We keep hearing from film crews who shoot indoors and close to people. They want a small ducted camera drone, a 3-inch cinewhoop quadcopter, that carries a proper action camera. Please design the powered lower half: everything needed to spin up and fly once a battery and a receiver are plugged in. The top deck, ducts with their foam, camera mount and video unit are a separate job that bolts on afterwards and will follow your hole positions. We plan 3,000 a year at a middle price. Crews buy spares from us, so the motors and flight electronics should be our own.

It has to lift a 160 g action camera, a 180 g battery and about 160 g of top-half parts. I want 6 N of thrust from each propeller at full throttle. The pack is six cells, 22.2 V nominal and 25.2 V full, with an XT60 plug, and the drone should take 1,065 W from it for as long as a shot lasts. Keep your half under 250 g without the battery, and inside a 230 x 230 mm pocket in the carrying case. It lands on concrete and grass.

Some things are fixed. Flight boards come on 30.5 mm and 20 mm square patterns, and the frame should take both. Propellers are standard 3-inch ones for an M5 shaft. The camera mount stands on two M2 posts 23 mm apart at the nose. Two RP-SMA antennas screw on at the back, and the video unit takes MMCX plugs. For making it we have turning and milling, casting, presswork, sheet metal, moulding, 3D printing and a circuit-board line, with the usual suppliers for heat treatment, plating, winding, bearings, magnets and connectors.

The designer's answer:

**What four propellers must lift**

At the 250 g limit the craft flies at 250 + 160 + 180 + 160 = 750 g, or 7.4 N. Four propellers at 6 N give 24 N, about 3.3 times the weight. Hover needs only 1.8 N from each, but the 1,065 W asked for as long as a shot lasts is about what all four take at 6 N, so 6 N is the lasting load.

A 76.2 mm disc has 0.00456 m² of area. Momentum theory puts the ideal power for 6 N at 139 W. With a small propeller's efficiency taken as 0.55, the shaft needs about 253 W. At 36,000 rpm (3,770 rad/s) that is 0.067 N·m.

**Four ducts and a spine between them**

The motors stand 93 mm apart fore and aft and 111 mm apart across. A square of 93 mm would be more compact, but rings 93.6 mm across would then touch on the centre line. The battery leads could not pass, and the corners of a 38 mm flight board would reach into the ducts. At 111 mm there is a 17.4 mm spine between the rings, and the board's corners clear them by only 0.1 mm. The board moves more than that on its grommets, so the ducts must stand back there.

Each ring is 84 mm inside. That leaves 3.9 mm beyond the blade tips for the duct wall and its running gap.

**One plate as frame and duct seat**

Four bare arms would be lighter, but they would leave no rim round the ducts for the top deck's posts. I use one 2.5 mm plate with four rings, three spokes to each. Eight of the twelve standoffs stand on the rings, where the outer spokes meet them.

Carbon laminate is stiffer and would save about 10 g, but none of our suppliers cuts it. Woven glass-epoxy goes through our board line, drilled and routed, with 0.8 mm radii in the window corners. Strength is ample: if the 9 mm inward spoke alone took 6 N on a 42 mm lever, it would see 252 / 9.4 = 27 MPa, or 54 with a notch factor of 2, against about 85 MPa for FR4 in fatigue. Stiffness is the price. I estimate 0.5 mm of lift at the motor and a first resonance near 83 Hz, which the rotors pass at 5,000 rpm while spinning up.

The standoffs are turned 7075 aluminium, 27 mm long. The two on the spine can take the 3.4 N of camera and battery: even sideways on one, 3.4 x 27 / 3.8 = 24 MPa, against a yield of about 500.

**A motor for 0.067 N·m**

Torque follows stator diameter squared times height. A 22 x 5 mm stator would need 16 A for 0.067 N·m and make 15 W in its copper, where I allow it 9 W for long. That would stop it at 12 A, 0.05 N·m and about 4.5 N. So the stator is 22 x 7 mm. Wound for 2,200 rpm/V it gives 4.34 mN·m per ampere: 0.067 N·m at 15.5 A and 0.083 at 19 A. An 18 mm stator of the same height would give two thirds of the lasting torque, 0.045, and miss 6 N. Hover takes about 0.02 N·m, or 5 A.

The winding has nine turns of 0.53 mm wire on each tooth, where the 5 mm stator would take twelve of 0.45 mm. That brings the resistance between leads from 0.06 ohm to about 0.04, so it makes 10 W at 15.5 A and 14 W at 19 A. The 19 A is for seconds only.

The laminations are stamped 0.2 mm electrical steel, 35 to a stack, because the field alternates at 4,200 Hz. The stack is baked, coated with epoxy, wound loose and then bonded to the base. A turned steel ring carries the flux behind fourteen bonded magnets. The bell round it is turned 7075, with sixteen thin spokes that let air through. Each rotor is balanced with a dab of putty between two magnets.

**Holding a rotor that pulls upward**

Two 3 x 8 x 4 mm bearings are pressed into the turned base against a central step. Thrust runs from the shaft into an M2 screw underneath, through an O-ring and washer into the lower bearing, then through the step into the base and its M2 screws. Two of the four clamp through a soft foot, so the other two may take 3 N each. The O-ring also takes up end play. How far it gives under 6 N has to be measured.

The propeller is clamped on the bell by an M5 locknut. Friction at a 4 mm radius carries 0.083 N·m with 0.083 / (0.2 x 0.004) = 104 N of clamp, which a nut gives at about 0.1 N·m beyond the drag of its nylon insert. The tightening torque must be set above that, as the nylon hub creeps. A collar on the hardened shaft takes that pull under the bell.

**Blades with a thin trailing edge**

Polycarbonate is tougher, but our moulder runs it no thinner than 1 mm. Nylon lets the blade end in a 0.5 mm trailing edge. The sections thin from the hub to 0.9 mm at the tip, and their centres lie near one ray, so spinning mostly pulls the blade straight. I estimate 15 MPa in the blade and 25 MPa at the hub at 36,000 rpm, where moist nylon yields near 40 MPa, to be confirmed in a spin test. Full throttle on a full pack could reach about 53,000 rpm, where the hub would see 25 x (53 / 36)² = 54 MPa and might throw a blade, so the board's firmware must hold every motor to 36,000 rpm, counted from its back-EMF, and no board may be sold without that limit. The two hands need two moulds.

**One board for 48 amperes**

Four separate motor controllers on the spokes would sit in the airflow, but they would add battery wiring through each duct. One 38 mm board carries the flight processor and all four bridges. At 6 N each winding carries 15.5 A, and with 6 W lost in each stator's iron the four motors take 4 x (253 + 10 + 6) = 1,076 W. With about 20 W in the board that makes 1,096 W, or 49.4 A from the pack, 3% above the 48 A that 1,065 W draws. The transistors are rated 40 V and the 470 µF capacitor 35 V, against 25.2 V from a full pack.

The board floats on silicone grommets, 3.8 mm above the plate, which keeps vibration from the gyro. I estimate 18 to 20 W of heat in it at 48 A, so it needs moving air, which the top deck must let in.

**Wires, feet and antennas**

Each motor's three leads run along the inward spoke under a moulded cover and turn to pads on the board's side. The battery leads run back from a tab on the board, pass either side of the spine standoff and rise through the tail holder.

The holder is moulded TPU, pushed over the two tail standoffs. It grips both antenna sockets and has a slotted tray for tying on a receiver. Moulded TPU feet and a tail skid hold the plate 4 mm up and keep the screw heads off the ground. Two of each motor's screws hold the foot through a 0.8 mm floor. The other two bear on the bare plate, so the motor is not clamped through rubber alone.

**Putting it together and repairing it**

Motors are built and balanced on their own, then screwed to the plate with the feet. Covers, standoffs and skid follow, then the board, the tail holder with its sockets, and the soldering. Propellers go on last, after each motor's direction has been checked.

A propeller needs one nut. A motor needs four screws and three solder joints, and its cover has to be peeled off. Changing the board means unsoldering fourteen leads and the capacitor.

**Check against the brief**

- Size, 230 x 230 mm: met. It is 203 mm wide over the rings and 205 mm long from the front rings to the lower antenna socket.
- Mass, 250 g: missed. The pieces as drawn add up to about 245 g, 61 g of it the glass-epoxy plate and 25 g the price of 7 mm stators over 5 mm ones. I estimate 15 g more for the wires and the board's components: 245 + 15 = 260 g. More than 10 g must come off the frame, which the model still has at its full weight, and its stiffness must then be checked again.
- 6 N a propeller: to be tested. The motor has the estimated 0.067 N·m at a lasting 15.5 A, and 0.083 for seconds.
- Lifting the 160 g camera, battery and top half: to be tested with the thrust. Hover needs under a third of it.
- 1,065 W lasting: to be tested. At 6 N the board takes about 20 W and the motors take 1,076 W. With 5 mm stators, held to 12 A and about 31,200 rpm, they would take only 4 x (163 + 9 + 3) = 700 W, iron loss included. Each 7 mm stator has 10 + 6 = 16 W to shed at 6 N. The 12 W I allow a 5 mm one, over 7/5 of the height, comes to 12 x 1.4 = 17 W. The temperature of board, motors, motor leads, battery leads and plug has to be measured in moving air.
- Spins up with only a battery and a receiver plugged in: to be tested, once the board has its firmware. Its 36,000 rpm limit must be proved first, on a full pack with the propellers off.
- 22.2 V pack: met, 25.2 V full against the capacitor's 35 V. XT60: fitted, but rated 30 A lasting and 60 A only briefly. At 49 A it is overloaded, so this point stays open, and the buyer must be asked for a larger plug or less lasting power.
- 30.5 and 20 mm patterns, M5 shaft, holes for the nose posts 23 mm apart: met.
- Two RP-SMA sockets with MMCX leads: met.
- Landing on concrete and grass: to be tested. The bearings have only their shields against grit.
- Our own motors and flight electronics: met for the motors, with bearings, magnets and wire bought in. The board is drawn bare; its bought components and its firmware aren't in the model yet.
- 3,000 a year: the processes suit it. Middle price: not costed, and must be before release.

Weak spots: the plate is softer than carbon. The capacitor hangs on its legs, with only the battery leads beneath to catch it, and must still be glued or tied down. There is no fuse or switch, so pulling the plug is the only isolation. Whether that is enough has to be asked of the buyer. The shaft tips stand 3.3 mm above the standoffs, so the top deck must be open over the motors. It must also leave a window for the battery leads and end in front of the antenna hood. Until the ducts are on, the propellers are unguarded and may run only in a test cage.

design.py (build123d, millimetres) builds the pieces and their assembly, and ends with product, the parts list, where each made piece names the folder of its shop programs. Its other words: bodies: what moves as one, the first standing still; joins: how the copies of a body hold; joints: a tree, each at 0 in the pose drawn; cables: drawn only; order: each copy with the way it comes from, and how far; show: about six seconds of the product at work; carries: the load of its use; yearly: how many are made in a year; spec: the ratings, loads, sizes and flows of such a product; drives: what moves each axis; tools: tool points with their payload; balances: it walks, flies, swims or balances; tolerances: datums, sizes and fits that matter, by piece. Part 1 of 2:

FILE: design.py
"""The ducts are the propellers' only guard, so in this state it is armed only in a test cage.
The nose points to -y, the craft's left is +x. Motor pieces have z = 0 on the plate and their leads toward +x."""
import functools
import math

from build123d import *


# ---------------------------------------------------------------- bottom plate
MOTOR_X, MOTOR_Y = 55.5, 46.5
CORNERS = [(1, -1), (-1, -1), (-1, 1), (1, 1)]  # front left, front right, rear right, rear left
FOOT_H = 4
PLATE_T = 2.5
DECK = FOOT_H + PLATE_T
RING_IN, RING_OUT, RING_RECESS = 42, 46.8, 46.1
RECESSES, RECESS_RAMP = [(-22, 22), (38, 82)], 2  # degrees round a rear left ring
INWARD_SPOKE, OUTER_SPOKES = 210, (-30, 90)
INWARD_SPOKE_W, SPOKE_ROOT_W, SPOKE_TIP_W = 9, 8, 5.6
HUB_R, HUB_HOLE = 10.7, 6.5
ROUTED_R = 0.8
M2, M2_CORE, M2_PITCH, M2_CLEAR = 2, 1.6, 0.4, 2.2
MOTOR_PCD = 12  # 12 x 12 crosswise M2 motor pattern
STACK_PITCH, MINI_PITCH = 30.5, 20  # the standard flight controller patterns
POST_R, SPINE_POST_Y, END_POST_X, END_POST_Y = 44, 41, 11.5, 84
BRIDGE_HOLE_OFF, BRIDGE_HALF, WAIST_X, WAIST_Y = 9, 16, 21, 11
DAMPER_X, DAMPER_Y = 7.8, 80.6
END_EDGE = [(0, 84), (7.2, 84), (9.6, 87), (13, 87), (23, 81.2)]  # half of the nose; the tail is alike
# Halves of the spine's windows, from the centre line round to the centre line
NOSE_WINDOWS = [[(0, -43.8), (7.6, -47.6), (9.3, -60.6), (0, -56)], [(0, -61.8), (9.6, -67.4), (2.5, -77.7), (0, -77.7)]]
TAIL_WINDOWS = [[(0, 24.6), (9.6, 29.8), (7.8, 41), (0, 37)], [(0, 43.8), (7.6, 47.2), (9.2, 59.2), (0, 54.6)],
                [(0, 57.6), (9.6, 63.2), (2.5, 73.5), (0, 73.5)]]
SIDE_WINDOW = [(5.4, 0), (8.9, -5), (15.6, -6.4), (18.8, -2), (15.6, 0)]
NOSE_SIDE_Y, TAIL_SIDE_Y = 80, 75.8

# ---------------------------------------------------------------- standoffs and screws
POST_D, POST_H, POST_CHAMFER = 3.5, 27, 0.2
POST_THREAD, POST_DRILL = 6, 7.5
HEAD_D, HEAD_H, HEAD_KEY = 3.5, 1.3, 1.3  # ISO 7380 form

# ---------------------------------------------------------------- motor, 2207, 2200 rpm/V
BASE_D, BASE_T, BASE_H = 17, 3.3, 12.8
SCALLOP_D, SCALLOP_R = 8, 10.2
SEAT_D, COLLAR_D, COLLAR_Z = 9.6, 11, 4.7
BEARING_BORE, BEARING_D, BEARING_W, BEARING_SPLIT = 3, 8, 4, 4.6  # 693ZZ
BALL_D, BALL_TRACK_D, BEARING_PLAY = 1.6, 5.4, 0.04
BEARING_Z, STEP_D, BEARING_SEAT_D = (1, BASE_H - BEARING_W), 6.6, 7.988  # the middle of an 8 N6 seat
LEAD_IN = 0.3
STATOR_D, STATOR_BORE, STATOR_Z = 22, 9.65, 5.6
LAMINATION_T, LAMINATIONS = 0.2, 35  # 25 would carry 6 N for seconds only
KEY_NOTCH_D = 0.8  # lines the sheets up on the stacking mandrel and in the winder
SLOT_COAT = 0.1
SLOTS, TOOTH_W, YOKE_R, SHOE_R, SLOT_MOUTH, PUNCH_R = 12, 1.7, 6.3, 10, 1.5, 0.2
STACK_H = LAMINATIONS * LAMINATION_T
COIL_R, COIL_W, COIL_END = (6.6, 9.8), (3.2, 4.9), (0.8, 1.3)
CROSSOVER_R, CROSSOVER_D = 9, 1  # 1.5 outside the motor screws
POLES, MAGNET_W, MAGNET_H, AIR_GAP, BOND = 14, 3.3, 7.2, 0.2, 0.02
FLUX_BORE, GROOVE_R, GROOVE_W, FLUX_H = 23.6, 12, 3.4, 7.5
FLUX_SEAT_D, FLUX_D = 26, 26.06  # H7 and js7: the ring runs true, and is still tight at 120 C
PUTTY_W, PUTTY_T, PUTTY_H = 1.1, 0.5, 2
BELL_D, BELL_Z, BELL_TOP = 28, 5.2, 17.7
BELL_LIP_R, BELL_WAIST_Z, BELL_SHOULDER_Z = 13.6, 7.6, 11.6
BELL_RIM = (11.8, 14.6)
BELL_HUB_R, BELL_HUB_Z = 5.2, 17.2
BELL_STEP_R, BELL_ROOF_R, BELL_ROOF_Z = 11.6, 9.7, 14.4
BELL_SPOKES, BELL_SPOKE_W, VENT_R, VENT_CORNER = 16, 0.7, (5.6, 11.3), 0.8
SHAFT_D, SHAFT_TIP, SHAFT_HOLLOW, SHAFT_HOLLOW_DEPTH = 5, 30.3, 2.4, 5  # M5 propeller shaft
JOURNAL_D, SHAFT_STEP_D, SHAFT_COLLAR_D, SHAFT_COLLAR_Z = 2.99, 4.2, 6.5, 13.6
SHAFT_PRESS_D, SHAFT_PILOT_D = 5.025, 4.97  # ground
M5_PITCH, RELIEF_D, RELIEF_Z, THREAD_Z = 0.8, 3.9, 21.4, 23
SHAFT_THREAD, SHAFT_DRILL = 4.8, 6
WASHER_D, WASHER_T, O_RING_CORD = 4.5, 0.35, 0.8  # the shim is chosen to squeeze the O-ring by a fifth
WAFER_D, WAFER_H, WAFER_LENGTH = 5, 0.9, 4

# ---------------------------------------------------------------- propeller, 3 x 4 inch
PROP_D, BLADES, PROP_HUB_D, PROP_HUB_H, PROP_BORE = 76.2, 3, 11.4, 6, 5
# Radius, leading edge (y, z), trailing edge (y, z), then thickness and camber along z. The first rows flare the root into the hub, the last round
# the leading corner. The sections thin outward and their centres lie near one ray, so that spinning pulls the blade and hardly bends it:
# at 36,000 rpm it bears 15 MPa, and 25 where it meets the hub
BLADE_ROWS = [(3.4, (3.8, 4), (-3.7, 1), 4.6, 0.2), (5.7, (3.9, 4.6), (-3.7, 0.7), 3.6, 0.4), (8, (4.3, 5.3), (-3.9, 0.3), 2.8, 0.5),
              (12, (5.2, 6.1), (-4.5, -0.2), 2.1, 0.6), (17, (6.3, 6.7), (-5.4, -0.7), 1.55, 0.6), (24, (7.4, 7.1), (-6.7, -1), 1.15, 0.6),
              (31, (7.8, 7.1), (-7.7, -0.7), 1, 0.6), (35, (6.8, 6.4), (-8.1, -0.4), 0.95, 0.5), (37, (4.9, 5.7), (-8.2, -0.2), 0.9, 0.4),
              (38.3, (2, 4.6), (-8.3, -0.1), 0.9, 0.25)]
BLADE_LAND = 0.5  # the trailing edge
PROP_ANGLES, PROP_HANDS = (-83, -92, 95, 89), (1, -1, 1, -1)  # 1 turns counter-clockwise from above
NUT_FLANGE_D, NUT_AF, NUT_HEX_H, NUT_H = 10.8, 8, 4, 5.8

# ---------------------------------------------------------------- soft mounts and wire covers
DRAFT = 1
FOOT_R, FOOT_SOLE_R, FOOT_RIM, FOOT_VENT = 11.4, 9.8, 1, 4
FOOT_FLOOR = 0.8  # even squeezed flat it leaves an M2x6 1.3 short of the coils
SKID_FLOOR, HEAD_POCKET_D, SOFT_HOLE = 2.2, 4, 2.2
SKID_FRONT, SKID_HALF, SKID_LIP, SKID_PLAY = 76.5, 20.5, 0.9, 0.15
COVER_FROM, COVER_L, COVER_W, COVER_H, COVER_WALL, COVER_R = 18.2, 20, 7.2, 3.6, 1, 1.4
SHRINK_FROM, SHRINK_L, SHRINK_W, SHRINK_H = 12.6, 5.3, 6.8, 3.2
LEAD_D, LEAD_PITCH = 1.6, 1.65
DAMPER_D, DAMPER_H = 4.5, 4.5

# The tail holder has z = 0 on the plate
HOLDER_PART = 24  # height of the mould's parting
HOLDER_PLAN = [(8.2, 55.3), (8.6, 67), (14.2, 76), (15.2, 85.5), (9.6, 94), (6.6, 109)]
HOLDER_OPENING = [(6.5, 72), (10.8, 78.4), (7.8, 81.5), (7.4, 88), (6.6, 94), (4.5, 106)]
TRAY_Z, TRAY_END, SLEEVE_Z, SLEEVE_BORE = (22.5, 25.5), 69, 15, 3.4
TRAY_SLOT_W, TRAY_SLOT_Y = 12, (59.4, 66.4)
CORED_X, CORED_Y, CORED_D = 10, 88.5, 2.4  # keeps the hood's wall from sinking
ARM_END, HOOD_FROM, HOLDER_ROUND = 79, 88, 7
SHOULDER_X, SHOULDER_R = 6.5, 6
WALL_TOP, WALL_SLOPE, WALL_L, WALL_T = (92.4, 33.8), 45, 20, 3
SMA_AT, SMA_D, SMA_HOLE = (4.8, 15.2), 6.35, 6.4  # RP-SMA bulkhead, 1/4-36
SMA_PAD_FROM, SMA_POCKET = 1, 1.8  # a pad behind the wall; its hexagon pockets keep the sockets from turning
SMA_AF, SMA_BARREL, SMA_FLANGE, SMA_NUT_H, SMA_TAIL_D, SMA_TAIL_L = 8, 10.5, 2, 1.8, 3.2, 6
BOOT_D, BOOT_L, COAX_D = 3.9, 15, 1.8
MMCX_BOOT_D, MMCX_BOOT_L, MMCX_D, MMCX_L = 2.6, 7, 2.4, 4
MMCX_AT = [((36.6, 62, 12.5), (1, 0.04, -0.04)), ((32.5, 60, 10.6), (1, -0.45, -0.05))]

# ---------------------------------------------------------------- controller and battery lead
BOARD_W, BOARD_T, BOARD_R, BOARD_HOLE = 38, 1.6, 3, 3
TAB_W, TAB_END = 13, 24.5
GROMMET_D, GROMMET_LOW, GROMMET_HIGH = 4.8, 3.8, 1.3  # as squeezed by the nuts; 0.8 stays free under the sockets
BOARD_Z = DECK + GROMMET_LOW
BOARD_TOP = BOARD_Z + BOARD_T
PHASE_X, PHASE_Y, PHASE_HOLE = 17.5, (10.25, 6.15, 2.05), 1
# Each motor lead: where it passes the corner nut (x, y, height over the board), and its slopes (outward, upward) there and at its pad
LEAD_WAYS = [((17.7, 17.9, 1.1), (0.5, 0.3), (-0.6, -0.3)), ((18.5, 14.8, 4.2), (0.1, 0.3), (-0.4, -1.4)), ((20.4, 13.3, 0.5), (0.3, 0.5), (-0.5, 0))]
PHASE_PAD, BEAD_H = (2.1, 3.2), 1.4
BATTERY_X, BATTERY_Y, BATTERY_HOLE, BATTERY_LEAD_D = 3.2, 22, 2.5, 3.5
CAP_D, CAP_L, CAP_Y, CAP_Z, CAP_PITCH, CAP_WIRE = 10, 12.5, 25.8, 19.8, 5, 0.6  # 0.3 over the battery leads, which catch it in a knock
BATTERY_PAD, JOINT_H, PAD_RIM = (4.4, 4), 3.6, 0.1  # the solder stays on its pad
XT_W, XT_T, XT_L, XT_CHAMFER, XT_PITCH, XT_PIN_D, XT_WALL, XT_DEPTH = 15.5, 8, 15.5, 2.6, 7.2, 3.5, 0.8, 8  # XT60 male
XT_COVER_L, XT_RIB = 9, 1.2
PLUG = Location((3.5, 79.2, 72.2)) * Rot(-15, 5.5, -3)

ON_FLOOR = (Align.CENTER, Align.CENTER, Align.MIN)


def polar(radius, angle):
    return radius * math.cos(math.radians(angle)), radius * math.sin(math.radians(angle))


def both_sides(half):
    """A closed outline from its +x half; a corner on the centre line counts once, a straight run over it not at all."""
    half = [p for k, p in enumerate(half) if p[0] or p[1] != half[k - 1 if k else 1][1]]
    return half + [(-x, y) for x, y in reversed(half) if x]


def anticlockwise(points):
    turn = sum(a[0] * b[1] - b[0] * a[1] for a, b in zip(points, points[1:] + points[:1]))
    return points if turn > 0 else points[::-1]


def rounded(points, radius=0):
    """A polygon, its corners rounded."""
    with BuildSketch(mode=Mode.PRIVATE) as shape:
        Polygon(*anticlockwise(list(points)), align=None)
        if radius:
            fillet(shape.vertices(), radius)
    return shape.sketch


def corners_of(sketch, least=20):
    """The vertices at which an outline turns by more than so many degrees."""
    found = []
    for vertex in sketch.vertices():
        at = Vector(vertex)
        ways = [e.tangent_at(t) * (1 - 2 * t) for e in sketch.edges() for t in (0, 1) if (e @ t - at).length < 1e-5]
        if len(ways) == 2 and 180 - ways[0].get_angle(ways[1]) > least:
            found.append(vertex)
    return found


def drilled(diameter, depth):
    """Half section of a blind hole from z = 0 upward, with the drill's 118 degree point."""
    return [(0, 0), (diameter / 2, 0), (diameter / 2, depth), (0, depth + diameter / 2 / math.tan(math.radians(59)))]


def tapped(thread, depth):
    """The same for an M2 hole with its thread."""
    return [(0, 0), (M2 / 2, 0), (M2 / 2, thread), (M2_CORE / 2, thread), *drilled(M2_CORE, depth)[2:]]


def turned(points, mode=Mode.ADD):
    """Revolves a half section (radius, z) into the part that is being built."""
    revolve(Plane.XZ * rounded(points).face(), Axis.Z, mode=mode)


def lead_angle(sx, sy):
    """The way from a motor along its inward spoke."""
    x, y = polar(1, INWARD_SPOKE)
    return math.degrees(math.atan2(sy * y, sx * x))


MOTORS = [Location((sx * MOTOR_X, sy * MOTOR_Y, DECK), (0, 0, lead_angle(sx, sy))) for sx, sy in CORNERS]
ROTORS = [Location((sx * MOTOR_X, sy * MOTOR_Y, DECK), (0, 0, a)) for (sx, sy), a in zip(CORNERS, PROP_ANGLES)]
MOTOR_HOLES = [polar(MOTOR_PCD / 2, 45 + 90 * k) for k in range(4)]
MOTOR_SCREWS = [tuple((m * Pos(*p)).position)[:2] for m in MOTORS for p in MOTOR_HOLES]
FOOT_HOLES, CLAMP_HOLES = MOTOR_HOLES[1::2], MOTOR_HOLES[::2]  # two screws take the foot; two bear on the bare plate
FOOT_SCREWS, CLAMP_SCREWS = MOTOR_SCREWS[1::2], MOTOR_SCREWS[::2]
RING_POSTS = [(sx * (MOTOR_X + x), sy * (MOTOR_Y + y)) for sx, sy in CORNERS for x, y in (polar(POST_R, a) for a in OUTER_SPOKES)]
SPINE_POSTS = [(0, -SPINE_POST_Y), (0, SPINE_POST_Y)]
TAIL_POSTS = [(-END_POST_X, END_POST_Y), (END_POST_X, END_POST_Y)]
DAMPERS = [(-DAMPER_X, DAMPER_Y), (DAMPER_X, DAMPER_Y)]
STACK = [(sx * STACK_PITCH / 2, sy * STACK_PITCH / 2) for sx, sy in CORNERS]
SPARE_HOLES = ([(sx * MINI_PITCH / 2, sy * MINI_PITCH / 2) for sx, sy in CORNERS] + [(x, -y) for x, y in TAIL_POSTS]
               + [(sx * MOTOR_X + sy * BRIDGE_HOLE_OFF, 0) for sx, sy in CORNERS])
PLATE_HOLES = MOTOR_SCREWS + RING_POSTS + SPINE_POSTS + TAIL_POSTS + DAMPERS + STACK + SPARE_HOLES
WALL_AXIS, WALL_DOWN = Vector(0, *polar(1, 90 - WALL_SLOPE)), Vector(0, *polar(1, -WALL_SLOPE))


def on_wall(down, out):
    """A point of the holder's antenna wall, so far down its slope and out of its middle."""
    return Vector(0, *WALL_TOP) + WALL_DOWN * down + WALL_AXIS * out


def socket_seat(down):
    """Where an antenna socket's flange bears on the inside of the wall."""
    return Plane(on_wall(down, -WALL_T / 2), x_dir=(1, 0, 0), z_dir=WALL_AXIS).location


# ================================================================ frame
@functools.cache
def ring_sketch():
    """The rear left ring with its spokes and motor hub, about the motor's axis."""
    with BuildSketch(mode=Mode.PRIVATE) as windows:
        Circle(RING_IN)
        RegularPolygon(HUB_R, 6, rotation=INWARD_SPOKE, mode=Mode.SUBTRACT)
        with PolarLocations(RING_OUT / 2, 1, INWARD_SPOKE):
            Rectangle(RING_OUT, INWARD_SPOKE_W, mode=Mode.SUBTRACT)
        for angle in OUTER_SPOKES:
            spoke = rounded([(0, -SPOKE_ROOT_W / 2), (RING_OUT, -SPOKE_TIP_W / 2), (RING_OUT, SPOKE_TIP_W / 2), (0, SPOKE_ROOT_W / 2)])
            add(spoke, rotation=angle, mode=Mode.SUBTRACT)
        fillet(corners_of(windows.sketch), ROUTED_R)
    with BuildSketch(mode=Mode.PRIVATE) as disc:
        with BuildLine():
            for (start, end), (following, _) in zip(RECESSES, RECESSES[1:] + [(RECESSES[0][0] + 360, 0)]):
                Line(polar(RING_OUT, start), polar(RING_RECESS, start + RECESS_RAMP))
                CenterArc((0, 0), RING_RECESS, start + RECESS_RAMP, end - start - 2 * RECESS_RAMP)
                Line(polar(RING_RECESS, end - RECESS_RAMP), polar(RING_OUT, end))
                CenterArc((0, 0), RING_OUT, end, following - end)
        make_face()
    return disc.sketch, windows.sketch


@functools.cache
def plate_sketch():
    disc, windows = ring_sketch()
    with BuildSketch(mode=Mode.PRIVATE) as plate:
        with Locations((MOTOR_X, MOTOR_Y)):
            add(disc)
        add(rounded([(0, 0), (WAIST_X, 0), (WAIST_X, WAIST_Y - 1), (WAIST_X + 4, WAIST_Y + 0.5), (MOTOR_X, MOTOR_Y),
                     (END_EDGE[-1][0] + 3, END_EDGE[-1][1] - 1.8), *END_EDGE[-2::-1]]))  # spine
        with Locations((MOTOR_X, 0)):
            Rectangle(2 * BRIDGE_HALF, WAIST_Y, align=(Align.CENTER, Align.MIN))  # side bridge
        with Locations((MOTOR_X, MOTOR_Y)):
            add(windows, mode=Mode.SUBTRACT)
        mirror(about=Plane.YZ)
        mirror(about=Plane.XZ)
        fillet(corners_of(plate.sketch, 28), 2 * ROUTED_R)
        for half in NOSE_WINDOWS + TAIL_WINDOWS:
            add(rounded(both_sides(half), ROUTED_R), mode=Mode.SUBTRACT)
        for sx, sy in CORNERS:
            edge = TAIL_SIDE_Y if sy > 0 else NOSE_SIDE_Y
            add(rounded([(sx * x, sy * (edge + y)) for x, y in SIDE_WINDOW], ROUTED_R), mode=Mode.SUBTRACT)
    return plate.sketch


def make_bottom_plate():
    with BuildPart() as plate:
        extrude(plate_sketch(), PLATE_T, dir=(0, 0, 1))
        with Locations(*PLATE_HOLES):
            Hole(M2_CLEAR / 2)
        with GridLocations(2 * MOTOR_X, 2 * MOTOR_Y, 2, 2):
            Hole(HUB_HOLE / 2)  # room for the shaft's screw
    return plate.part


def make_standoff():
    with BuildPart() as post:
        Cylinder(POST_D / 2, POST_H, align=ON_FLOOR)
        chamfer(post.edges().filter_by(GeomType.CIRCLE), POST_CHAMFER)
        turned(tapped(POST_THREAD, POST_DRILL), Mode.SUBTRACT)
        turned([(r, POST_H - z) for r, z in tapped(POST_THREAD, POST_DRILL)], Mode.SUBTRACT)
    return post.part


def head_pockets(holding, passing, floor):
    """In a soft pad: pockets for the heads that hold it, and holes for those that pass through to the plate."""
    with Locations(*holding):
        Cylinder(SOFT_HOLE / 2, FOOT_H, align=ON_FLOOR, mode=Mode.SUBTRACT)
        Cone(HEAD_POCKET_D / 2 + 0.1, HEAD_POCKET_D / 2, FOOT_H - floor, align=ON_FLOOR, mode=Mode.SUBTRACT)
    with Locations(*passing):
        Cone(HEAD_POCKET_D / 2 + 0.1, HEAD_POCKET_D / 2, FOOT_H, align=ON_FLOOR, mode=Mode.SUBTRACT)


def make_foot():
    with BuildPart() as foot:
        for height, radius in ((0, FOOT_SOLE_R), (FOOT_H - FOOT_RIM, FOOT_R - 0.02), (FOOT_H, FOOT_R)):
            with BuildSketch(Plane.XY.offset(height)) as section:
                RegularPolygon(radius, 6)
                fillet(section.vertices(), 3)
        loft(ruled=True)
        Cone(FOOT_VENT / 2 + 0.2, FOOT_VENT / 2, FOOT_H, align=ON_FLOOR, mode=Mode.SUBTRACT)
        head_pockets(FOOT_HOLES, CLAMP_HOLES, FOOT_FLOOR)
    return foot.part


def skid_edge(stand_off):
    """The tail's edge, moved outward and cut off at the skid's width."""
    with BuildSketch(mode=Mode.PRIVATE) as edge:
        add(rounded(both_sides([*END_EDGE, (END_EDGE[-1][0], SKID_FRONT - 5)])))
        offset(amount=stand_off, kind=Kind.INTERSECTION)
        with Locations((0, SKID_FRONT)):
            Rectangle(2 * SKID_HALF, 30, align=(Align.CENTER, Align.MIN), mode=Mode.INTERSECT)
    return edge.sketch


def make_tail_skid():
    with BuildPart() as skid:
        outline = skid_edge(SKID_PLAY + SKID_LIP)
        extrude(Pos(Z=FOOT_H) * outline, -FOOT_H, taper=3 * DRAFT)
        extrude(Pos(Z=FOOT_H) * (outline - skid_edge(SKID_PLAY + 0.1)), PLATE_T)  # lip round the plate's edge
        head_pockets(DAMPERS, TAIL_POSTS, SKID_FLOOR)
    return skid.part


def make_wire_cover():
    with BuildPart() as cover:
        for width, height, radius, mode in ((COVER_W, COVER_H, COVER_R, Mode.ADD),
                                            (COVER_W - 2 * COVER_WALL, COVER_H - COVER_WALL, COVER_R - COVER_WALL, Mode.SUBTRACT)):
            with BuildSketch(Plane.YZ) as section:
                Trapezoid(width, height, 90 - DRAFT, align=(Align.CENTER, Align.MIN))
                fillet(section.vertices().group_by(Axis.Y)[-1], radius)
            extrude(amount=COVER_L, mode=mode)
    return cover.part


def side_view(points):
    """A profile (y, z), drawn right through the holder's width."""
    return extrude(Plane.YZ * rounded(points), 30, both=True, mode=Mode.PRIVATE)


def holder_hollow():
    """The opening for the leads, which runs on under the antenna wall and its pad."""
    face, pad = -WALL_T / 2, -WALL_T / 2 - SMA_POCKET
    roof = [on_wall(WALL_L + 5, pad), on_wall(SMA_PAD_FROM + SMA_POCKET + 0.1, pad), on_wall(SMA_PAD_FROM, face), on_wall(0, face)]
    foot, top = roof[0], roof[-1]
    with BuildPart(mode=Mode.PRIVATE) as hollow:
        extrude(Pos(Z=SLEEVE_Z - 1) * rounded(both_sides(HOLDER_OPENING), 1), top.Z - SLEEVE_Z + 1, taper=DRAFT / 2)
        add(side_view([(TRAY_END, 0), (foot.Y, 0), *[(p.Y, p.Z) for p in roof], (TRAY_END, top.Z)]), mode=Mode.INTERSECT)
    return hollow.part


def tray_slot():
    """For the tie that holds a receiver."""
    with BuildPart(mode=Mode.PRIVATE) as slot:
        with BuildSketch(Plane.XY.offset(TRAY_Z[0])):
            with Locations((0, sum(TRAY_SLOT_Y) / 2)):
                RectangleRounded(TRAY_SLOT_W, TRAY_SLOT_Y[1] - TRAY_SLOT_Y[0], 0.5)
        extrude(amount=TRAY_Z[1] - TRAY_Z[0], taper=DRAFT)
    return slot.part


def socket_pocket(down):
    """The hexagon for a socket's flange; its two lower flats fall away, so that the core draws straight down."""
    with BuildPart(mode=Mode.PRIVATE) as pocket:
        with BuildSketch(Plane(socket_seat(down)), mode=Mode.PRIVATE) as flange:
            RegularPolygon(SMA_AF / 2, 6, major_radius=False, rotation=30)
        extrude(flange.sketch, SMA_POCKET, dir=-WALL_AXIS)
        extrude(flange.sketch, SMA_POCKET / WALL_AXIS.Z, dir=(0, 0, -1))
    return pocket.part


def socket_hole(down):
    return socket_seat(down) * Cylinder(SMA_HOLE / 2, WALL_T, align=ON_FLOOR, mode=Mode.PRIVATE)


def make_tail_holder():
    wall = [on_wall(0, -WALL_T / 2), on_wall(0, WALL_T / 2), on_wall(WALL_L, WALL_T / 2)]
    front, heel = HOLDER_PLAN[0][1] - 1, wall[-1].Y - (wall[-1].Z - SLEEVE_Z)
    with BuildPart() as holder:
        for rise in (-POST_H / 2, 0, POST_H / 2):  # drafted both ways from the parting
            inset = abs(rise) * math.tan(math.radians(DRAFT))
            with BuildSketch(Plane.XY.offset(HOLDER_PART + rise)) as plan:
                add(rounded(both_sides([(x - inset, y + inset * (k == 0)) for k, (x, y) in enumerate(HOLDER_PLAN)])))
                fillet(plan.vertices().filter_by_position(Axis.Y, TRAY_SLOT_Y[0], WALL_TOP[0] + 5), HOLDER_ROUND)
                fillet(plan.vertices().group_by(Axis.Y)[0], 1)
        loft(ruled=True)
        add(side_view([(front, TRAY_Z[0]), (front, TRAY_Z[1]), (TRAY_END, TRAY_Z[1]), (ARM_END, POST_H), (HOOD_FROM, POST_H),
                       *[(p.Y, p.Z) for p in wall], (heel, SLEEVE_Z), (ARM_END, SLEEVE_Z), (TRAY_END, TRAY_Z[0])]), mode=Mode.INTERSECT)
        with BuildSketch(Plane(on_wall(0, WALL_T / 2 - SHOULDER_R), x_dir=(1, 0, 0), z_dir=-WALL_DOWN)):  # the hood's round shoulders
            with Locations((0, 1)):
                Rectangle(40, SHOULDER_R, align=(Align.CENTER, Align.MIN))
            SlotCenterToCenter(2 * SHOULDER_X, 2 * SHOULDER_R, mode=Mode.SUBTRACT)
        extrude(amount=WALL_L + 5, both=True, mode=Mode.SUBTRACT)
        add(holder_hollow(), mode=Mode.SUBTRACT)
        add(tray_slot(), mode=Mode.SUBTRACT)
        with Locations(*TAIL_POSTS):
            Hole(SLEEVE_BORE / 2)
        with Locations(*[(side * CORED_X, CORED_Y, SLEEVE_Z) for side in (-1, 1)]):
            Cone(CORED_D / 2, CORED_D / 2 - 0.2, HOLDER_PART - SLEEVE_Z, align=ON_FLOOR, mode=Mode.SUBTRACT)
        for down in SMA_AT:
            add(socket_pocket(down), mode=Mode.SUBTRACT)
            add(socket_hole(down), mode=Mode.SUBTRACT)
    return holder.part


# ================================================================ motor
def make_motor_base():
    seat, bore, low, high = SEAT_D / 2, BEARING_SEAT_D / 2, BEARING_Z[0] + BEARING_W, BEARING_Z[1]
    with BuildPart() as base:
        turned([(bore + LEAD_IN, 0), (BASE_D / 2, 0), (BASE_D / 2, BASE_T), (seat, BASE_T), (seat, COLLAR_Z), (COLLAR_D / 2, COLLAR_Z),
                (COLLAR_D / 2, STATOR_Z), (seat, STATOR_Z), (seat, BASE_H - LEAD_IN), (seat - LEAD_IN / 2, BASE_H),
                (bore + LEAD_IN / 2, BASE_H), (bore, BASE_H - LEAD_IN), (bore, high), (STEP_D / 2, high), (STEP_D / 2, low),
                (bore, low), (bore, LEAD_IN)])
        with PolarLocations(SCALLOP_R, 4):  # the leads leave through one of these
            Cylinder(SCALLOP_D / 2, BASE_T, align=ON_FLOOR, mode=Mode.SUBTRACT)
        with Locations(*MOTOR_HOLES):
            Cylinder(M2 / 2, BASE_T, align=ON_FLOOR, mode=Mode.SUBTRACT)
    return base.part


@functools.cache
def slot_corners():
    """One winding slot, between the tooth on +x and the next, out through its mouth."""
    pitch, tooth = 360 / SLOTS, TOOTH_W / 2
    middle = math.radians(pitch / 2)
    shoe = SHOE_R * math.tan(middle) - SLOT_MOUTH / 2 / math.cos(middle)
    side = [Vector(math.sqrt(YOKE_R ** 2 - tooth ** 2), tooth), Vector(SHOE_R, tooth), Vector(SHOE_R, shoe),
            Vector(SHOE_R, shoe) + Vector(polar(2, pitch / 2))]
    other = [Vector(p.X, -p.Y).rotate(Axis.Z, pitch) for p in reversed(side)]
    return [(p.X, p.Y) for p in side + other]


@functools.cache
def lamination_sketch():
    with BuildSketch(mode=Mode.PRIVATE) as sheet:
        Circle(STATOR_D / 2)
        Circle(STATOR_BORE / 2, mode=Mode.SUBTRACT)
        with Locations((STATOR_BORE / 2, 0)):
            Circle(KEY_NOTCH_D / 2, mode=Mode.SUBTRACT)
        with PolarLocations(0, SLOTS):
            add(rounded(slot_corners(), PUNCH_R), mode=Mode.SUBTRACT)
    return sheet.sketch


def make_lamination():
    with BuildPart() as lamination:
        extrude(lamination_sketch(), LAMINATION_T)
    return lamination.part


def make_slot_insulation():
    """Epoxy over the stack's slots and end faces; the rim, the bore and the face that stands on the collar are masked."""
    with BuildSketch(mode=Mode.PRIVATE) as slot:
        add(rounded(slot_corners(), PUNCH_R))
        offset(amount=-SLOT_COAT)
    with BuildPart() as coat:
        with BuildSketch(Plane.XY.offset(-SLOT_COAT)):
            Circle(STATOR_D / 2)
            Circle(COLLAR_D / 2 + 0.2, mode=Mode.SUBTRACT)
            with PolarLocations(0, SLOTS):
                add(slot.sketch, mode=Mode.SUBTRACT)
        extrude(amount=STACK_H + 2 * SLOT_COAT)
        extrude(lamination_sketch(), STACK_H, mode=Mode.SUBTRACT)
    return coat.part


def make_winding():
    """Twelve coils, and the crossovers under them where the three leads are soldered on."""
    with BuildPart(mode=Mode.PRIVATE) as coil:
        for radius, width, end in zip(COIL_R, COIL_W, COIL_END):
            with BuildSketch(Plane.YZ.offset(radius)):
                RectangleRounded(width, STACK_H + 2 * end, end + 0.3)
        loft()
        Box(STATOR_D, TOOTH_W + 2 * SLOT_COAT, STACK_H + 2 * SLOT_COAT, mode=Mode.SUBTRACT)
    with BuildPart() as winding:
        with Locations((0, 0, STACK_H / 2)), PolarLocations(0, SLOTS):
            add(coil.part)
        with Locations((0, 0, -COIL_END[1])):
            Cylinder(CROSSOVER_R + CROSSOVER_D / 2, CROSSOVER_D)
            Cylinder(CROSSOVER_R - CROSSOVER_D / 2, CROSSOVER_D, mode=Mode.SUBTRACT)
    return winding.part


def make_sleeve(bore, outside, length):
    with BuildPart() as sleeve:
        Cylinder(outside / 2, length, align=ON_FLOOR)
        Hole(bore / 2)
    return sleeve.part


def make_bearing_outer_ring():
    """With its shields, which stand back from the faces, and the balls' track."""
    inner, race, outer = BEARING_SPLIT / 2 + BEARING_PLAY, STEP_D / 2 + 0.1, BEARING_D / 2
    with BuildPart() as ring:
        turned([(inner, 0.2), (race, 0.2), (race, 0), (outer, 0), (outer, BEARING_W), (race, BEARING_W), (race, BEARING_W - 0.2), (inner, BEARING_W - 0.2)])
        with Locations((0, 0, BEARING_W / 2)):
            Torus(BALL_TRACK_D / 2, BALL_D / 2 + BEARING_PLAY, mode=Mode.SUBTRACT)
    return ring.part


def make_bearing_inner_ring():
    with BuildPart() as ring:
        add(make_sleeve(BEARING_BORE, BEARING_SPLIT, BEARING_W))
        with Locations((0, 0, BEARING_W / 2)):
            Torus(BALL_TRACK_D / 2, BALL_D / 2)
    return ring.part


def bell_outside():
    """The barrel-shaped skirt, the round shoulder and the cone up to the propeller's seat."""
    waist, shoulder = (BELL_D / 2, BELL_WAIST_Z), (BELL_D / 2, BELL_SHOULDER_Z)
    with BuildLine(mode=Mode.PRIVATE) as line:
        TangentArc(waist, (BELL_LIP_R, BELL_Z), tangent=(0, -1))
        Line(waist, shoulder)
        TangentArc(shoulder, BELL_RIM, tangent=(0, 1))
        Polyline(BELL_RIM, (BELL_HUB_R, BELL_HUB_Z), (BELL_HUB_R, BELL_TOP))
    return line.wire()


def bell_inside():
    skirt, step = FLUX_SEAT_D / 2, BELL_Z + FLUX_H
    return [(skirt + LEAD_IN / 2, BELL_Z), (skirt, BELL_Z + LEAD_IN), (skirt, step), (BELL_STEP_R, step), (BELL_ROOF_R, BELL_ROOF_Z),
            (SHAFT_D / 2 + LEAD_IN, BELL_ROOF_Z), (SHAFT_D / 2, BELL_ROOF_Z + LEAD_IN), (SHAFT_D / 2, BELL_TOP)]


@functools.cache
def vent_sketch():
    """One window of the bell, on +x."""
    half = math.pi / BELL_SPOKES
    side = [(x, x * math.tan(half) - BELL_SPOKE_W / 2 / math.cos(half)) for x in VENT_R]
    return rounded(side + [(x, -y) for x, y in reversed(side)], VENT_CORNER)


def make_bell():
    with BuildPart() as bell:
        with BuildSketch(Plane.XZ):
            with BuildLine():
                add(bell_outside())
                Polyline((BELL_LIP_R, BELL_Z), *bell_inside(), (BELL_HUB_R, BELL_TOP))
            make_face()
        revolve(axis=Axis.Z)
        with BuildSketch():
            with PolarLocations(0, BELL_SPOKES):
                add(vent_sketch())
        extrude(amount=BELL_TOP, mode=Mode.SUBTRACT)
    return bell.part


@functools.cache
def flux_bore_sketch():
    """The ring's bore with a groove for each magnet."""
    with BuildSketch(mode=Mode.PRIVATE) as bore:
        with PolarLocations(FLUX_BORE / 2, POLES):
            Rectangle(2, GROOVE_W)
        Circle(GROOVE_R, mode=Mode.INTERSECT)
        Circle(FLUX_BORE / 2)
    return bore.sketch


def make_flux_ring():
    with BuildPart() as ring:
        Cylinder(FLUX_D / 2, FLUX_H, align=ON_FLOOR)
        chamfer(ring.edges().sort_by(Axis.Z)[-1], LEAD_IN)
        extrude(flux_bore_sketch(), FLUX_H, mode=Mode.SUBTRACT)
    return ring.part


def make_magnet():
    with BuildPart() as magnet:
        with BuildSketch():
            Circle(GROOVE_R - BOND)
            Circle(STATOR_D / 2 + AIR_GAP, mode=Mode.SUBTRACT)
            Rectangle(GROOVE_R + 1, MAGNET_W, align=(Align.MIN, Align.CENTER), mode=Mode.INTERSECT)
        extrude(amount=MAGNET_H)
    return magnet.part


def make_putty():
    """A dab against the ring, between two magnets; the balancing machine gives its gap and its size."""
    with BuildPart() as putty:
        with BuildSketch():
            Circle(FLUX_BORE / 2)
            Circle(FLUX_BORE / 2 - PUTTY_T, mode=Mode.SUBTRACT)
            Rectangle(FLUX_D, PUTTY_W, align=(Align.MIN, Align.CENTER), mode=Mode.INTERSECT)
        extrude(amount=PUTTY_H)
    return putty.part


def shaft_outside():
    journal, step, collar, press, pilot = (d / 2 for d in (JOURNAL_D, SHAFT_STEP_D, SHAFT_COLLAR_D, SHAFT_PRESS_D, SHAFT_PILOT_D))
    return [(journal - LEAD_IN / 2, 0), (journal, LEAD_IN), (journal, BASE_H), (step, BASE_H), (step, SHAFT_COLLAR_Z), (collar, SHAFT_COLLAR_Z),
            (collar, BELL_ROOF_Z), (press, BELL_ROOF_Z), (press, BELL_TOP - LEAD_IN), (pilot, BELL_TOP), (pilot, RELIEF_Z),
            (RELIEF_D / 2, RELIEF_Z), (RELIEF_D / 2, THREAD_Z), (SHAFT_D / 2, THREAD_Z), (SHAFT_D / 2, SHAFT_TIP - 0.5), (SHAFT_D / 2 - 0.5, SHAFT_TIP)]


def make_shaft():
    with BuildPart() as shaft:
        turned([(0, 0), *shaft_outside(), (0, SHAFT_TIP)])
        turned(tapped(SHAFT_THREAD, SHAFT_DRILL), Mode.SUBTRACT)
        turned([(r, SHAFT_TIP - z) for r, z in drilled(SHAFT_HOLLOW, SHAFT_HOLLOW_DEPTH)], Mode.SUBTRACT)
    return shaft.part


def make_shaft_washer():
    return make_sleeve(BEARING_BORE + 0.1, WASHER_D, WASHER_T)


def make_o_ring():
    with BuildPart() as ring:
        Torus((BEARING_BORE + O_RING_CORD) / 2, O_RING_CORD / 2)
    return ring.part


def make_lead_collar():
    with BuildPart() as collar:
        with BuildSketch(Plane.YZ):
            RectangleRounded(SHRINK_W, SHRINK_H, SHRINK_H / 2 - 0.3)
            SlotOverall(2 * LEAD_PITCH + LEAD_D + 0.1, LEAD_D + 0.1, mode=Mode.SUBTRACT)
        extrude(amount=SHRINK_L)
    return collar.part


# ================================================================ propellers
def blade_section(row):
    """A cambered aerofoil in one curve: from the trailing edge's land along the underside, round the nose and back; thickest a third behind the nose."""
    x, (ly, lz), (ty, tz), thick, camber = row
    lead, trail, up = Vector(x, ly, lz), Vector(x, ty, tz), Vector(0, 0, 1)
    swell = 1.3 * thick - BLADE_LAND / 2
    poles = [trail - up * BLADE_LAND / 2, lead + up * (4 * camber - swell), lead + (lead - trail - up * 16 * camber) / 3,
             lead + up * (4 * camber + swell), trail + up * BLADE_LAND / 2]
    return Face(Wire([Edge.make_bezier(*poles), Edge.make_line(poles[-1], poles[0])]))


@functools.cache
def blade():
    """One blade along +x that leads toward +y."""
    with BuildPart(mode=Mode.PRIVATE) as one:
        loft([blade_section(row) for row in BLADE_ROWS])
        Cylinder(PROP_D / 2, 4 * PROP_HUB_H, mode=Mode.INTERSECT)
    return one.part


@functools.cache
def make_propeller_ccw():
    with BuildPart() as propeller:
        end = PROP_HUB_D / 2 - PROP_HUB_H / 2 * math.tan(math.radians(DRAFT))
        turned([(0, 0), (end, 0), (PROP_HUB_D / 2, PROP_HUB_H / 2), (end, PROP_HUB_H), (0, PROP_HUB_H)])
        with PolarLocations(0, BLADES):
            add(blade())
        Hole(PROP_BORE / 2)
    return propeller.part


def make_propeller_cw():
    with BuildPart() as propeller:
        add(make_propeller_ccw())
        mirror(about=Plane.XZ, mode=Mode.REPLACE)
    return propeller.part


# ================================================================ bought fasteners
def hexagon_body(across, height, start=0):
    """A hexagon with its corners turned off."""
    corner, bevel = across / math.sqrt(3), across * 0.05
    with BuildPart(mode=Mode.PRIVATE) as body:
        with BuildSketch(Plane.XY.offset(start)):
            RegularPolygon(corner, 6, rotation=30)
        extrude(amount=height)
        turned([(0, start), (across / 2 - 0.05, start), (corner + 0.05, start + bevel), (corner + 0.05, start + height - bevel),
                (across / 2 - 0.05, start + height), (0, start + height)], Mode.INTERSECT)
    return body.part


def make_screw(length, head_d=HEAD_D, head_h=HEAD_H):
    """M2 with a low round head and a hexagon socket."""
    with BuildPart() as screw:
        with BuildSketch(Plane.XZ):
            with BuildLine():
                Polyline((head_d / 4 + 0.1, head_h), (0, head_h), (0, -length), (M2 / 2 - 0.2, -length), (M2 / 2, 0.2 - length), (M2 / 2, 0), (head_d / 2, 0), (head_d / 2, 0.3))
                RadiusArc((head_d / 2, 0.3), (head_d / 4 + 0.1, head_h), -head_d / 2)
            make_face()
        revolve(axis=Axis.Z)
        with BuildSketch(Plane.XY.offset(head_h)):
            RegularPolygon(HEAD_KEY / 2, 6, major_radius=False)
        extrude(amount=-0.8, mode=Mode.SUBTRACT)
    return screw.part


def make_locknut():
    with BuildPart() as nut:
        add(hexagon_body(4, 1.6))
        turned([(0, 1.6), (1.9, 1.6), (1.6, 2.2), (0, 2.2)])
        Hole(M2 / 2)
    return nut.part


def make_propeller_nut():
    with BuildPart() as nut:
        Cylinder(NUT_AF / 2 - 0.3, NUT_H, align=ON_FLOOR)
        fillet(nut.edges().sort_by(Axis.Z)[-1], 0.7)
        turned([(0, 0), (NUT_FLANGE_D / 2, 0), (NUT_FLANGE_D / 2, 0.6), (NUT_AF / 2 - 0.2, 1.4), (0, 1.4)])
        add(hexagon_body(NUT_AF, NUT_HEX_H - 0.4, 0.4))
        Hole(SHAFT_D / 2)
    return nut.part


def make_grommet():
    flange, neck, top = GROMMET_D / 2, BOARD_HOLE / 2, GROMMET_LOW + BOARD_T + GROMMET_HIGH
    with BuildPart() as grommet:
        turned([(M2 / 2, 0), (flange, 0), (flange, GROMMET_LOW), (neck, GROMMET_LOW), (neck, GROMMET_LOW + BOARD_T),
                (flange, GROMMET_LOW + BOARD_T), (flange, top - 0.4), (flange - 0.4, top), (M2 / 2, top)])
    return grommet.part


def make_damper():
    with BuildPart() as damper:
        Cylinder(DAMPER_D / 2, DAMPER_H, align=ON_FLOOR)
        fillet(damper.edges().filter_by(GeomType.CIRCLE), 0.5)
        Hole(M2 / 2)
    return damper.part


# ================================================================ electrics
@functools.cache
def board_sketch():
    with BuildSketch(mode=Mode.PRIVATE) as outline:
        RectangleRounded(BOARD_W, BOARD_W, BOARD_R)
        Rectangle(TAB_W, TAB_END, align=(Align.CENTER, Align.MIN))  # tab for the battery pads
        fillet(corners_of(outline.sketch), 1)
    return outline.sketch


def make_controller():
    with BuildPart() as board:
        extrude(board_sketch(), BOARD_T)
        with Locations(*STACK):
            Hole(BOARD_HOLE / 2)
        with Locations(*[(sx * PHASE_X, sy * y) for sx, sy in CORNERS for y in PHASE_Y]):
            Hole(PHASE_HOLE / 2)
        with Locations((-BATTERY_X, BATTERY_Y), (BATTERY_X, BATTERY_Y)):
            Hole(BATTERY_HOLE / 2)
    return board.part


def make_lead_end(pad, height):
    """The tinned end of a lead in its bead of solder."""
    with BuildPart() as end:
        Box(pad[0] - 2 * PAD_RIM, pad[1] - 2 * PAD_RIM, height, align=ON_FLOOR)
        fillet(end.edges().filter_by(lambda e: e.center().Z > 0.1), 0.4 * min(pad))
    return end.part


def make_capacitor():
    """The can, its axis along z from the sealed end."""
    r = CAP_D / 2
    with BuildPart() as can:
        turned([(r - 0.9, 0), (r - 0.3, 0), (r, 0.4), (r, 1.4), (r - 0.4, 2), (r, 2.6), (r, CAP_L - 0.5), (r - 0.5, CAP_L), (0, CAP_L), (0, 1), (r - 0.9, 1)])
    return can.part


def make_capacitor_seal():
    with BuildPart() as seal:
        with Locations((0, 0, 0.2)):
            Cylinder(CAP_D / 2 - 0.9, 0.8, align=ON_FLOOR)
    return seal.part


def make_capacitor_leg():
    """From the seal forward and down onto the solder."""
    reach, drop = CAP_Y - BATTERY_Y, CAP_Z - BOARD_TOP - JOINT_H
    with BuildPart() as leg:
        with BuildLine() as way:
            FilletPolyline((0, 0.2, 0), (0, -reach, 0), (0, -reach, -drop), radius=2.5)
        with BuildSketch(Plane.XZ.offset(-0.2)):
            Circle(CAP_WIRE / 2)
        sweep(path=way.line)
    return leg.part


def plug_section(inset=0):
    """XT60: the minus side is chamfered."""
    w, t, c = XT_W / 2 - inset, XT_T / 2 - inset, XT_CHAMFER - 0.6 * inset
    return rounded([(w, -t), (w, t), (c - w, t), (-w, t - c), (-w, c - t), (c - w, -t)], 1 - inset)


def cover_notch():
    """The shallow vee in which plug and cover meet."""
    return extrude(Plane.XZ * rounded([(-3, 0.01), (0, -1.2), (3, 0.01)]), XT_T, both=True, mode=Mode.PRIVATE)


def make_battery_plug():
    with BuildPart() as plug:
        extrude(plug_section(), XT_L)
        extrude(plug_section(-0.2), 1.4)
        add(cover_notch() & extrude(plug_section(-0.2), -2, mode=Mode.PRIVATE))
        extrude(Pos(Z=XT_L) * plug_section(XT_WALL), -XT_DEPTH, mode=Mode.SUBTRACT)
        with GridLocations(0, XT_T - 2 * XT_WALL, 1, 2):  # guide ribs
            Box(XT_RIB, XT_RIB, XT_L - XT_WALL, align=ON_FLOOR)
        with GridLocations(XT_PITCH, 0, 2, 1):
            Hole(XT_PIN_D / 2)
    return plug.part


def make_plug_pin():
    """A slotted pin with its solder cup."""
    tip = XT_L - 0.8
    with BuildPart() as pin:
        turned([(0, -4), (XT_PIN_D / 2, -4), (XT_PIN_D / 2, tip - 0.6), (XT_PIN_D / 2 - 0.5, tip), (0.7, tip), (0.7, tip - 5), (0, tip - 5)])
        with Locations((0, 0, tip)):
            Box(XT_PIN_D, 0.3, 9, mode=Mode.SUBTRACT)
            Box(0.3, XT_PIN_D, 9, mode=Mode.SUBTRACT)
    return pin.part


def make_plug_cover():
    with BuildPart() as cover:
        extrude(plug_section(-0.2), -XT_COVER_L)
        fillet(cover.edges().group_by(Axis.Z)[0], 1)
        for side in (-1, 1):  # grip ribs
            with BuildSketch(Plane.XZ.offset(side * (XT_T / 2 + 0.2))):
                with Locations((0.7, -4.8)), GridLocations(0, 2, 1, 3):
                    SlotOverall(9, 0.9)
            extrude(amount=side * 0.3)
        add(cover_notch(), mode=Mode.SUBTRACT)
        with GridLocations(XT_PITCH, 0, 2, 1):
            Hole(BATTERY_LEAD_D / 2 + 0.3)
    return cover.part


def make_antenna_socket():
    """z = 0 is the flange's face, on the inside of the wall."""
    with BuildPart() as socket:
        Cylinder(SMA_D / 2, SMA_BARREL, align=ON_FLOOR)
        chamfer(socket.edges().sort_by(Axis.Z)[-1], 0.4)
        add(hexagon_body(SMA_AF, SMA_FLANGE, -SMA_FLANGE))
        with Locations((0, 0, -SMA_FLANGE - SMA_TAIL_L)):
            Cylinder(SMA_TAIL_D / 2, SMA_TAIL_L, align=ON_FLOOR)
        turned([(0.45, SMA_BARREL - 2), (2.3, SMA_BARREL - 2), (2.3, SMA_BARREL), (0.45, SMA_BARREL)], Mode.SUBTRACT)
    return socket.part


def make_antenna_nut():
    with BuildPart() as nut:
        add(hexagon_body(SMA_AF, SMA_NUT_H))
        Hole(SMA_D / 2)
    return nut.part


def make_antenna_boot():
    bore, tail, r = COAX_D / 2 + 0.05, SMA_TAIL_D / 2, BOOT_D / 2
    with BuildPart() as boot:
        turned([(tail, 0), (r, 0), (r, -SMA_TAIL_L - 2), (bore + 0.5, -SMA_TAIL_L - 5), (bore + 0.5, -BOOT_L), (bore, -BOOT_L), (bore, -SMA_TAIL_L), (tail, -SMA_TAIL_L)])
    return boot.part


def make_video_plug():
    """MMCX, straight, under its black sleeve."""
    with BuildPart() as plug:
        Cylinder(MMCX_BOOT_D / 2, MMCX_BOOT_L, align=ON_FLOOR)
        Cylinder(MMCX_D / 2, MMCX_BOOT_L + MMCX_L, align=ON_FLOOR)
    return plug.part

# ================================================================ places
SOCKETS = [Pos(Z=DECK) * socket_seat(down) for down in SMA_AT]
PLUG_SEAM = PLUG * Pos(Z=XT_COVER_L)
CAPACITOR = Location((0, CAP_Y, CAP_Z), (-90, 0, 0))
UPWARD = Rot(180, 0, 0)  # a screw that goes in from below

if __name__ == "__main__":
    bottom_plate, standoff, foot, tail_skid = make_bottom_plate(), make_standoff(), make_foot(), make_tail_skid()
    wire_cover, tail_holder, controller = make_wire_cover(), make_tail_holder(), make_controller()
    motor_base, lamination, winding, lead_collar = make_motor_base(), make_lamination(), make_winding(), make_lead_collar()
    slot_insulation, outer_ring, inner_ring = make_slot_insulation(), make_bearing_outer_ring(), make_bearing_inner_ring()
    bell, flux_ring, magnet, putty, shaft = make_bell(), make_flux_ring(), make_magnet(), make_putty(), make_shaft()
    shaft_washer, o_ring, shaft_screw = make_shaft_washer(), make_o_ring(), make_screw(WAFER_LENGTH, WAFER_D, WAFER_H)
    propeller_ccw, propeller_cw, propeller_nut = make_propeller_ccw(), make_propeller_cw(), make_propeller_nut()
    short_screw, long_screw, locknut = make_screw(6), make_screw(12), make_locknut()
    grommet, damper = make_grommet(), make_damper()
    lead_end, motor_lead_end = make_lead_end(BATTERY_PAD, JOINT_H), make_lead_end(PHASE_PAD, BEAD_H)
    capacitor, capacitor_seal, capacitor_leg = make_capacitor(), make_capacitor_seal(), make_capacitor_leg()
    battery_plug, plug_pin, plug_cover = make_battery_plug(), make_plug_pin(), make_plug_cover()
    antenna_socket, antenna_nut, antenna_boot, video_plug = make_antenna_socket(), make_antenna_nut(), make_antenna_boot(), make_video_plug()
    assembly = Compound(children=[
        Pos(Z=FOOT_H) * bottom_plate,  # Bottom plate-1
        *[Pos(x, y, DECK) * standoff for x, y in RING_POSTS + SPINE_POSTS + TAIL_POSTS],  # Standoff
        *[m * Pos(Z=-DECK) * foot for m in MOTORS],  # Foot
        Pos() * tail_skid,  # Tail skid-1
        *[m * Pos(X=COVER_FROM) * wire_cover for m in MOTORS],  # Wire cover
        Pos(Z=DECK) * tail_holder,  # Tail holder-1
        *[m * motor_base for m in MOTORS],  # Motor base
        *[m * Pos(Z=STATOR_Z + k * LAMINATION_T) * lamination for m in MOTORS for k in range(LAMINATIONS)],  # Stator lamination
        *[m * Pos(Z=STATOR_Z) * slot_insulation for m in MOTORS],  # Slot insulation
        *[m * Pos(Z=STATOR_Z) * winding for m in MOTORS],  # Stator winding
        *[m * Pos(SHRINK_FROM, 0, SHRINK_H / 2) * lead_collar for m in MOTORS],  # Lead collar
        *[m * Pos(Z=z) * outer_ring for m in MOTORS for z in BEARING_Z],  # Bearing outer ring
        *[r * Pos(Z=z) * inner_ring for r in ROTORS for z in BEARING_Z],  # Bearing inner ring
        *[r * bell for r in ROTORS],  # Rotor bell
        *[r * Pos(Z=BELL_Z) * flux_ring for r in ROTORS],  # Flux ring
        *[r * Location((0, 0, BELL_Z + FLUX_H - MAGNET_H), (0, 0, 360 * k / POLES)) * magnet for r in ROTORS for k in range(POLES)],  # Magnet
        *[r * Location((0, 0, BELL_Z + FLUX_H - MAGNET_H), (0, 0, 180 / POLES)) * putty for r in ROTORS],  # Balancing putty
        *[r * shaft for r in ROTORS],  # Motor shaft
        *[r * Pos(Z=BEARING_Z[0] - WASHER_T) * shaft_washer for r in ROTORS],  # Shaft washer
        *[r * Pos(Z=(BEARING_Z[0] - WASHER_T) / 2) * o_ring for r in ROTORS],  # Preload O-ring
        *[r * UPWARD * shaft_screw for r in ROTORS],  # Shaft screw
        *[r * Pos(Z=BELL_TOP) * propeller_ccw for r, hand in zip(ROTORS, PROP_HANDS) if hand > 0],  # Propeller CCW
        *[r * Pos(Z=BELL_TOP) * propeller_cw for r, hand in zip(ROTORS, PROP_HANDS) if hand < 0],  # Propeller CW
        *[r * Pos(Z=BELL_TOP + PROP_HUB_H) * propeller_nut for r in ROTORS],  # Propeller nut
        *[Pos(x, y, FOOT_H) * UPWARD * short_screw for x, y in RING_POSTS + SPINE_POSTS + TAIL_POSTS + CLAMP_SCREWS],  # Screw M2x6
        *[Pos(x, y, FOOT_H - FOOT_FLOOR) * UPWARD * short_screw for x, y in FOOT_SCREWS],  # Screw M2x6
        *[Pos(x, y, FOOT_H) * UPWARD * long_screw for x, y in STACK],  # Screw M2x12
        *[Pos(x, y, FOOT_H - SKID_FLOOR) * UPWARD * long_screw for x, y in DAMPERS],  # Screw M2x12
        *[Pos(x, y, BOARD_TOP + GROMMET_HIGH) * locknut for x, y in STACK],  # Locknut
        *[Pos(x, y, DECK + DAMPER_H) * locknut for x, y in DAMPERS],  # Locknut
        *[Pos(x, y, DECK) * grommet for x, y in STACK],  # Grommet
        *[Pos(x, y, DECK) * damper for x, y in DAMPERS],  # Damper
        Pos(Z=BOARD_Z) * controller,  # Controller-1
        *[Pos(s * BATTERY_X, BATTERY_Y, BOARD_TOP) * lead_end for s in (-1, 1)],  # Battery lead end
        *[Pos(sx * PHASE_X, sy * y, BOARD_TOP) * motor_lead_end for sx, sy in CORNERS for y in PHASE_Y],  # Motor lead end
        CAPACITOR * capacitor,  # Capacitor-1
        CAPACITOR * capacitor_seal,  # Capacitor seal-1
        *[Pos(s * CAP_PITCH / 2, CAP_Y, CAP_Z) * capacitor_leg for s in (-1, 1)],  # Capacitor leg
        PLUG_SEAM * battery_plug,  # Battery plug-1
        *[PLUG_SEAM * Pos(X=s * XT_PITCH / 2) * plug_pin for s in (-1, 1)],  # Plug pin
        PLUG_SEAM * plug_cover,  # Plug cover-1
        *[s * antenna_socket for s in SOCKETS],  # Antenna socket
        *[s * Pos(Z=WALL_T) * antenna_nut for s in SOCKETS],  # Antenna nut
        *[s * Pos(Z=-SMA_FLANGE) * antenna_boot for s in SOCKETS],  # Antenna boot
        *[Plane(at, z_dir=way).location * video_plug for at, way in MMCX_AT],  # Video plug
    ])


# ================================================================ product
ROTOR_NAMES = ["front left rotor", "front right rotor", "rear right rotor", "rear left rotor"]
PROPELLERS = ["Propeller CCW-1", "Propeller CW-1", "Propeller CCW-2", "Propeller CW-2"]
UP, DOWN = [0, 0, 1], [0, 0, -1]


def copies(piece, first, last=None):
    return [f"{piece}-{k}" for k in range(first, (last or first) + 1)]


def of_motor(piece, n, each):
    """The copies of a piece that belong to motor n."""
    return copies(piece, (n - 1) * each + 1, n * each)


def put(what, way, travel):
    return {"put": what if isinstance(what, list) else [what], "from": list(way), "travel": travel}


def thread(male, d, pitch, start, end):
    return {"male": male, "d": d, "pitch": pitch, "from": [0, 0, start], "to": [0, 0, end]}


def screw(length, kind="button head", lock=", with threadlocker patch"):
    return {"bought": f"{kind} socket screw M2x{length}, class 10.9{lock}", "material": "steel", "finish": "blackened steel", "threads": [thread(True, M2, M2_PITCH, 0, -length)]}


def rotor_copies(n):
    single = ["Rotor bell", "Flux ring", "Balancing putty", "Motor shaft", "Shaft washer", "Preload O-ring", "Shaft screw", "Propeller nut"]
    return [f"{p}-{n}" for p in single] + of_motor("Magnet", n, POLES) + of_motor("Bearing inner ring", n, 2) + [PROPELLERS[n - 1]]


def motor_joins(n):
    sheets = of_motor("Stator lamination", n, LAMINATIONS)
    return [*[[ring, f"Motor base-{n}", "press"] for ring in of_motor("Bearing outer ring", n, 2)],
            *[[upper, lower, "glue"] for lower, upper in zip(sheets, sheets[1:])],  # by their own bonding varnish, in one bake
            [f"Slot insulation-{n}", sheets[-1], "glue"], [f"Stator winding-{n}", f"Slot insulation-{n}", "tie"],
            [sheets[0], f"Motor base-{n}", "glue"],  # retaining compound over the stack's whole bore
            [f"Motor shaft-{n}", f"Rotor bell-{n}", "press"], [f"Flux ring-{n}", f"Rotor bell-{n}", "press"],
            *[[piece, f"Flux ring-{n}", "glue"] for piece in [*of_motor("Magnet", n, POLES), f"Balancing putty-{n}"]],
            [f"Wire cover-{n}", "Bottom plate-1", "glue"]]


def motor_steps(n):
    outer, inner = of_motor("Bearing outer ring", n, 2), of_motor("Bearing inner ring", n, 2)
    first, *sheets = of_motor("Stator lamination", n, LAMINATIONS)
    return [{"group": f"bell {n}", "steps": [
                {"put": [f"Rotor bell-{n}"]}, put(f"Motor shaft-{n}", DOWN, 30), put(f"Flux ring-{n}", DOWN, 15), put(of_motor("Magnet", n, POLES), DOWN, 15),
                # Each rotor is spun on a balancing machine and trimmed to grade G6.3 at 36,000 rpm, 0.022 g mm
                {"put": [f"Balancing putty-{n}"], "in_place": "poured"}]},
            # The sheets drop from the die onto a keyed mandrel and are baked into one stack, which is coated, wound and tested on its own
            {"group": f"stator {n}", "steps": [
                {"put": [first]}, *[put(sheet, UP, 10) for sheet in sheets],
                {"put": [f"Slot insulation-{n}"], "in_place": "poured"}, {"put": [f"Stator winding-{n}"], "in_place": "wound"}]},
            {"group": f"motor {n}", "steps": [
                {"put": [f"Motor base-{n}"]}, put(f"@stator {n}", UP, 15), put([outer[0], inner[0]], DOWN, 10), put([outer[1], inner[1]], UP, 10),
                put(f"@bell {n}", UP, 20), put(f"Shaft washer-{n}", DOWN, 5), put(f"Preload O-ring-{n}", DOWN, 5), put(f"Shaft screw-{n}", DOWN, 8)]}]


def cable(diameter, finish, *points):
    return {"d": diameter, "finish": finish, "through": [["frame", [round(v, 2) for v in at], [round(v, 2) for v in way]] for at, way in points]}


def along(place, at, way):
    """A point and a direction of a placed piece, in the product's frame."""
    start = (place * Pos(*at)).position
    return start, (place * Pos(*at) * Pos(*way)).position - start
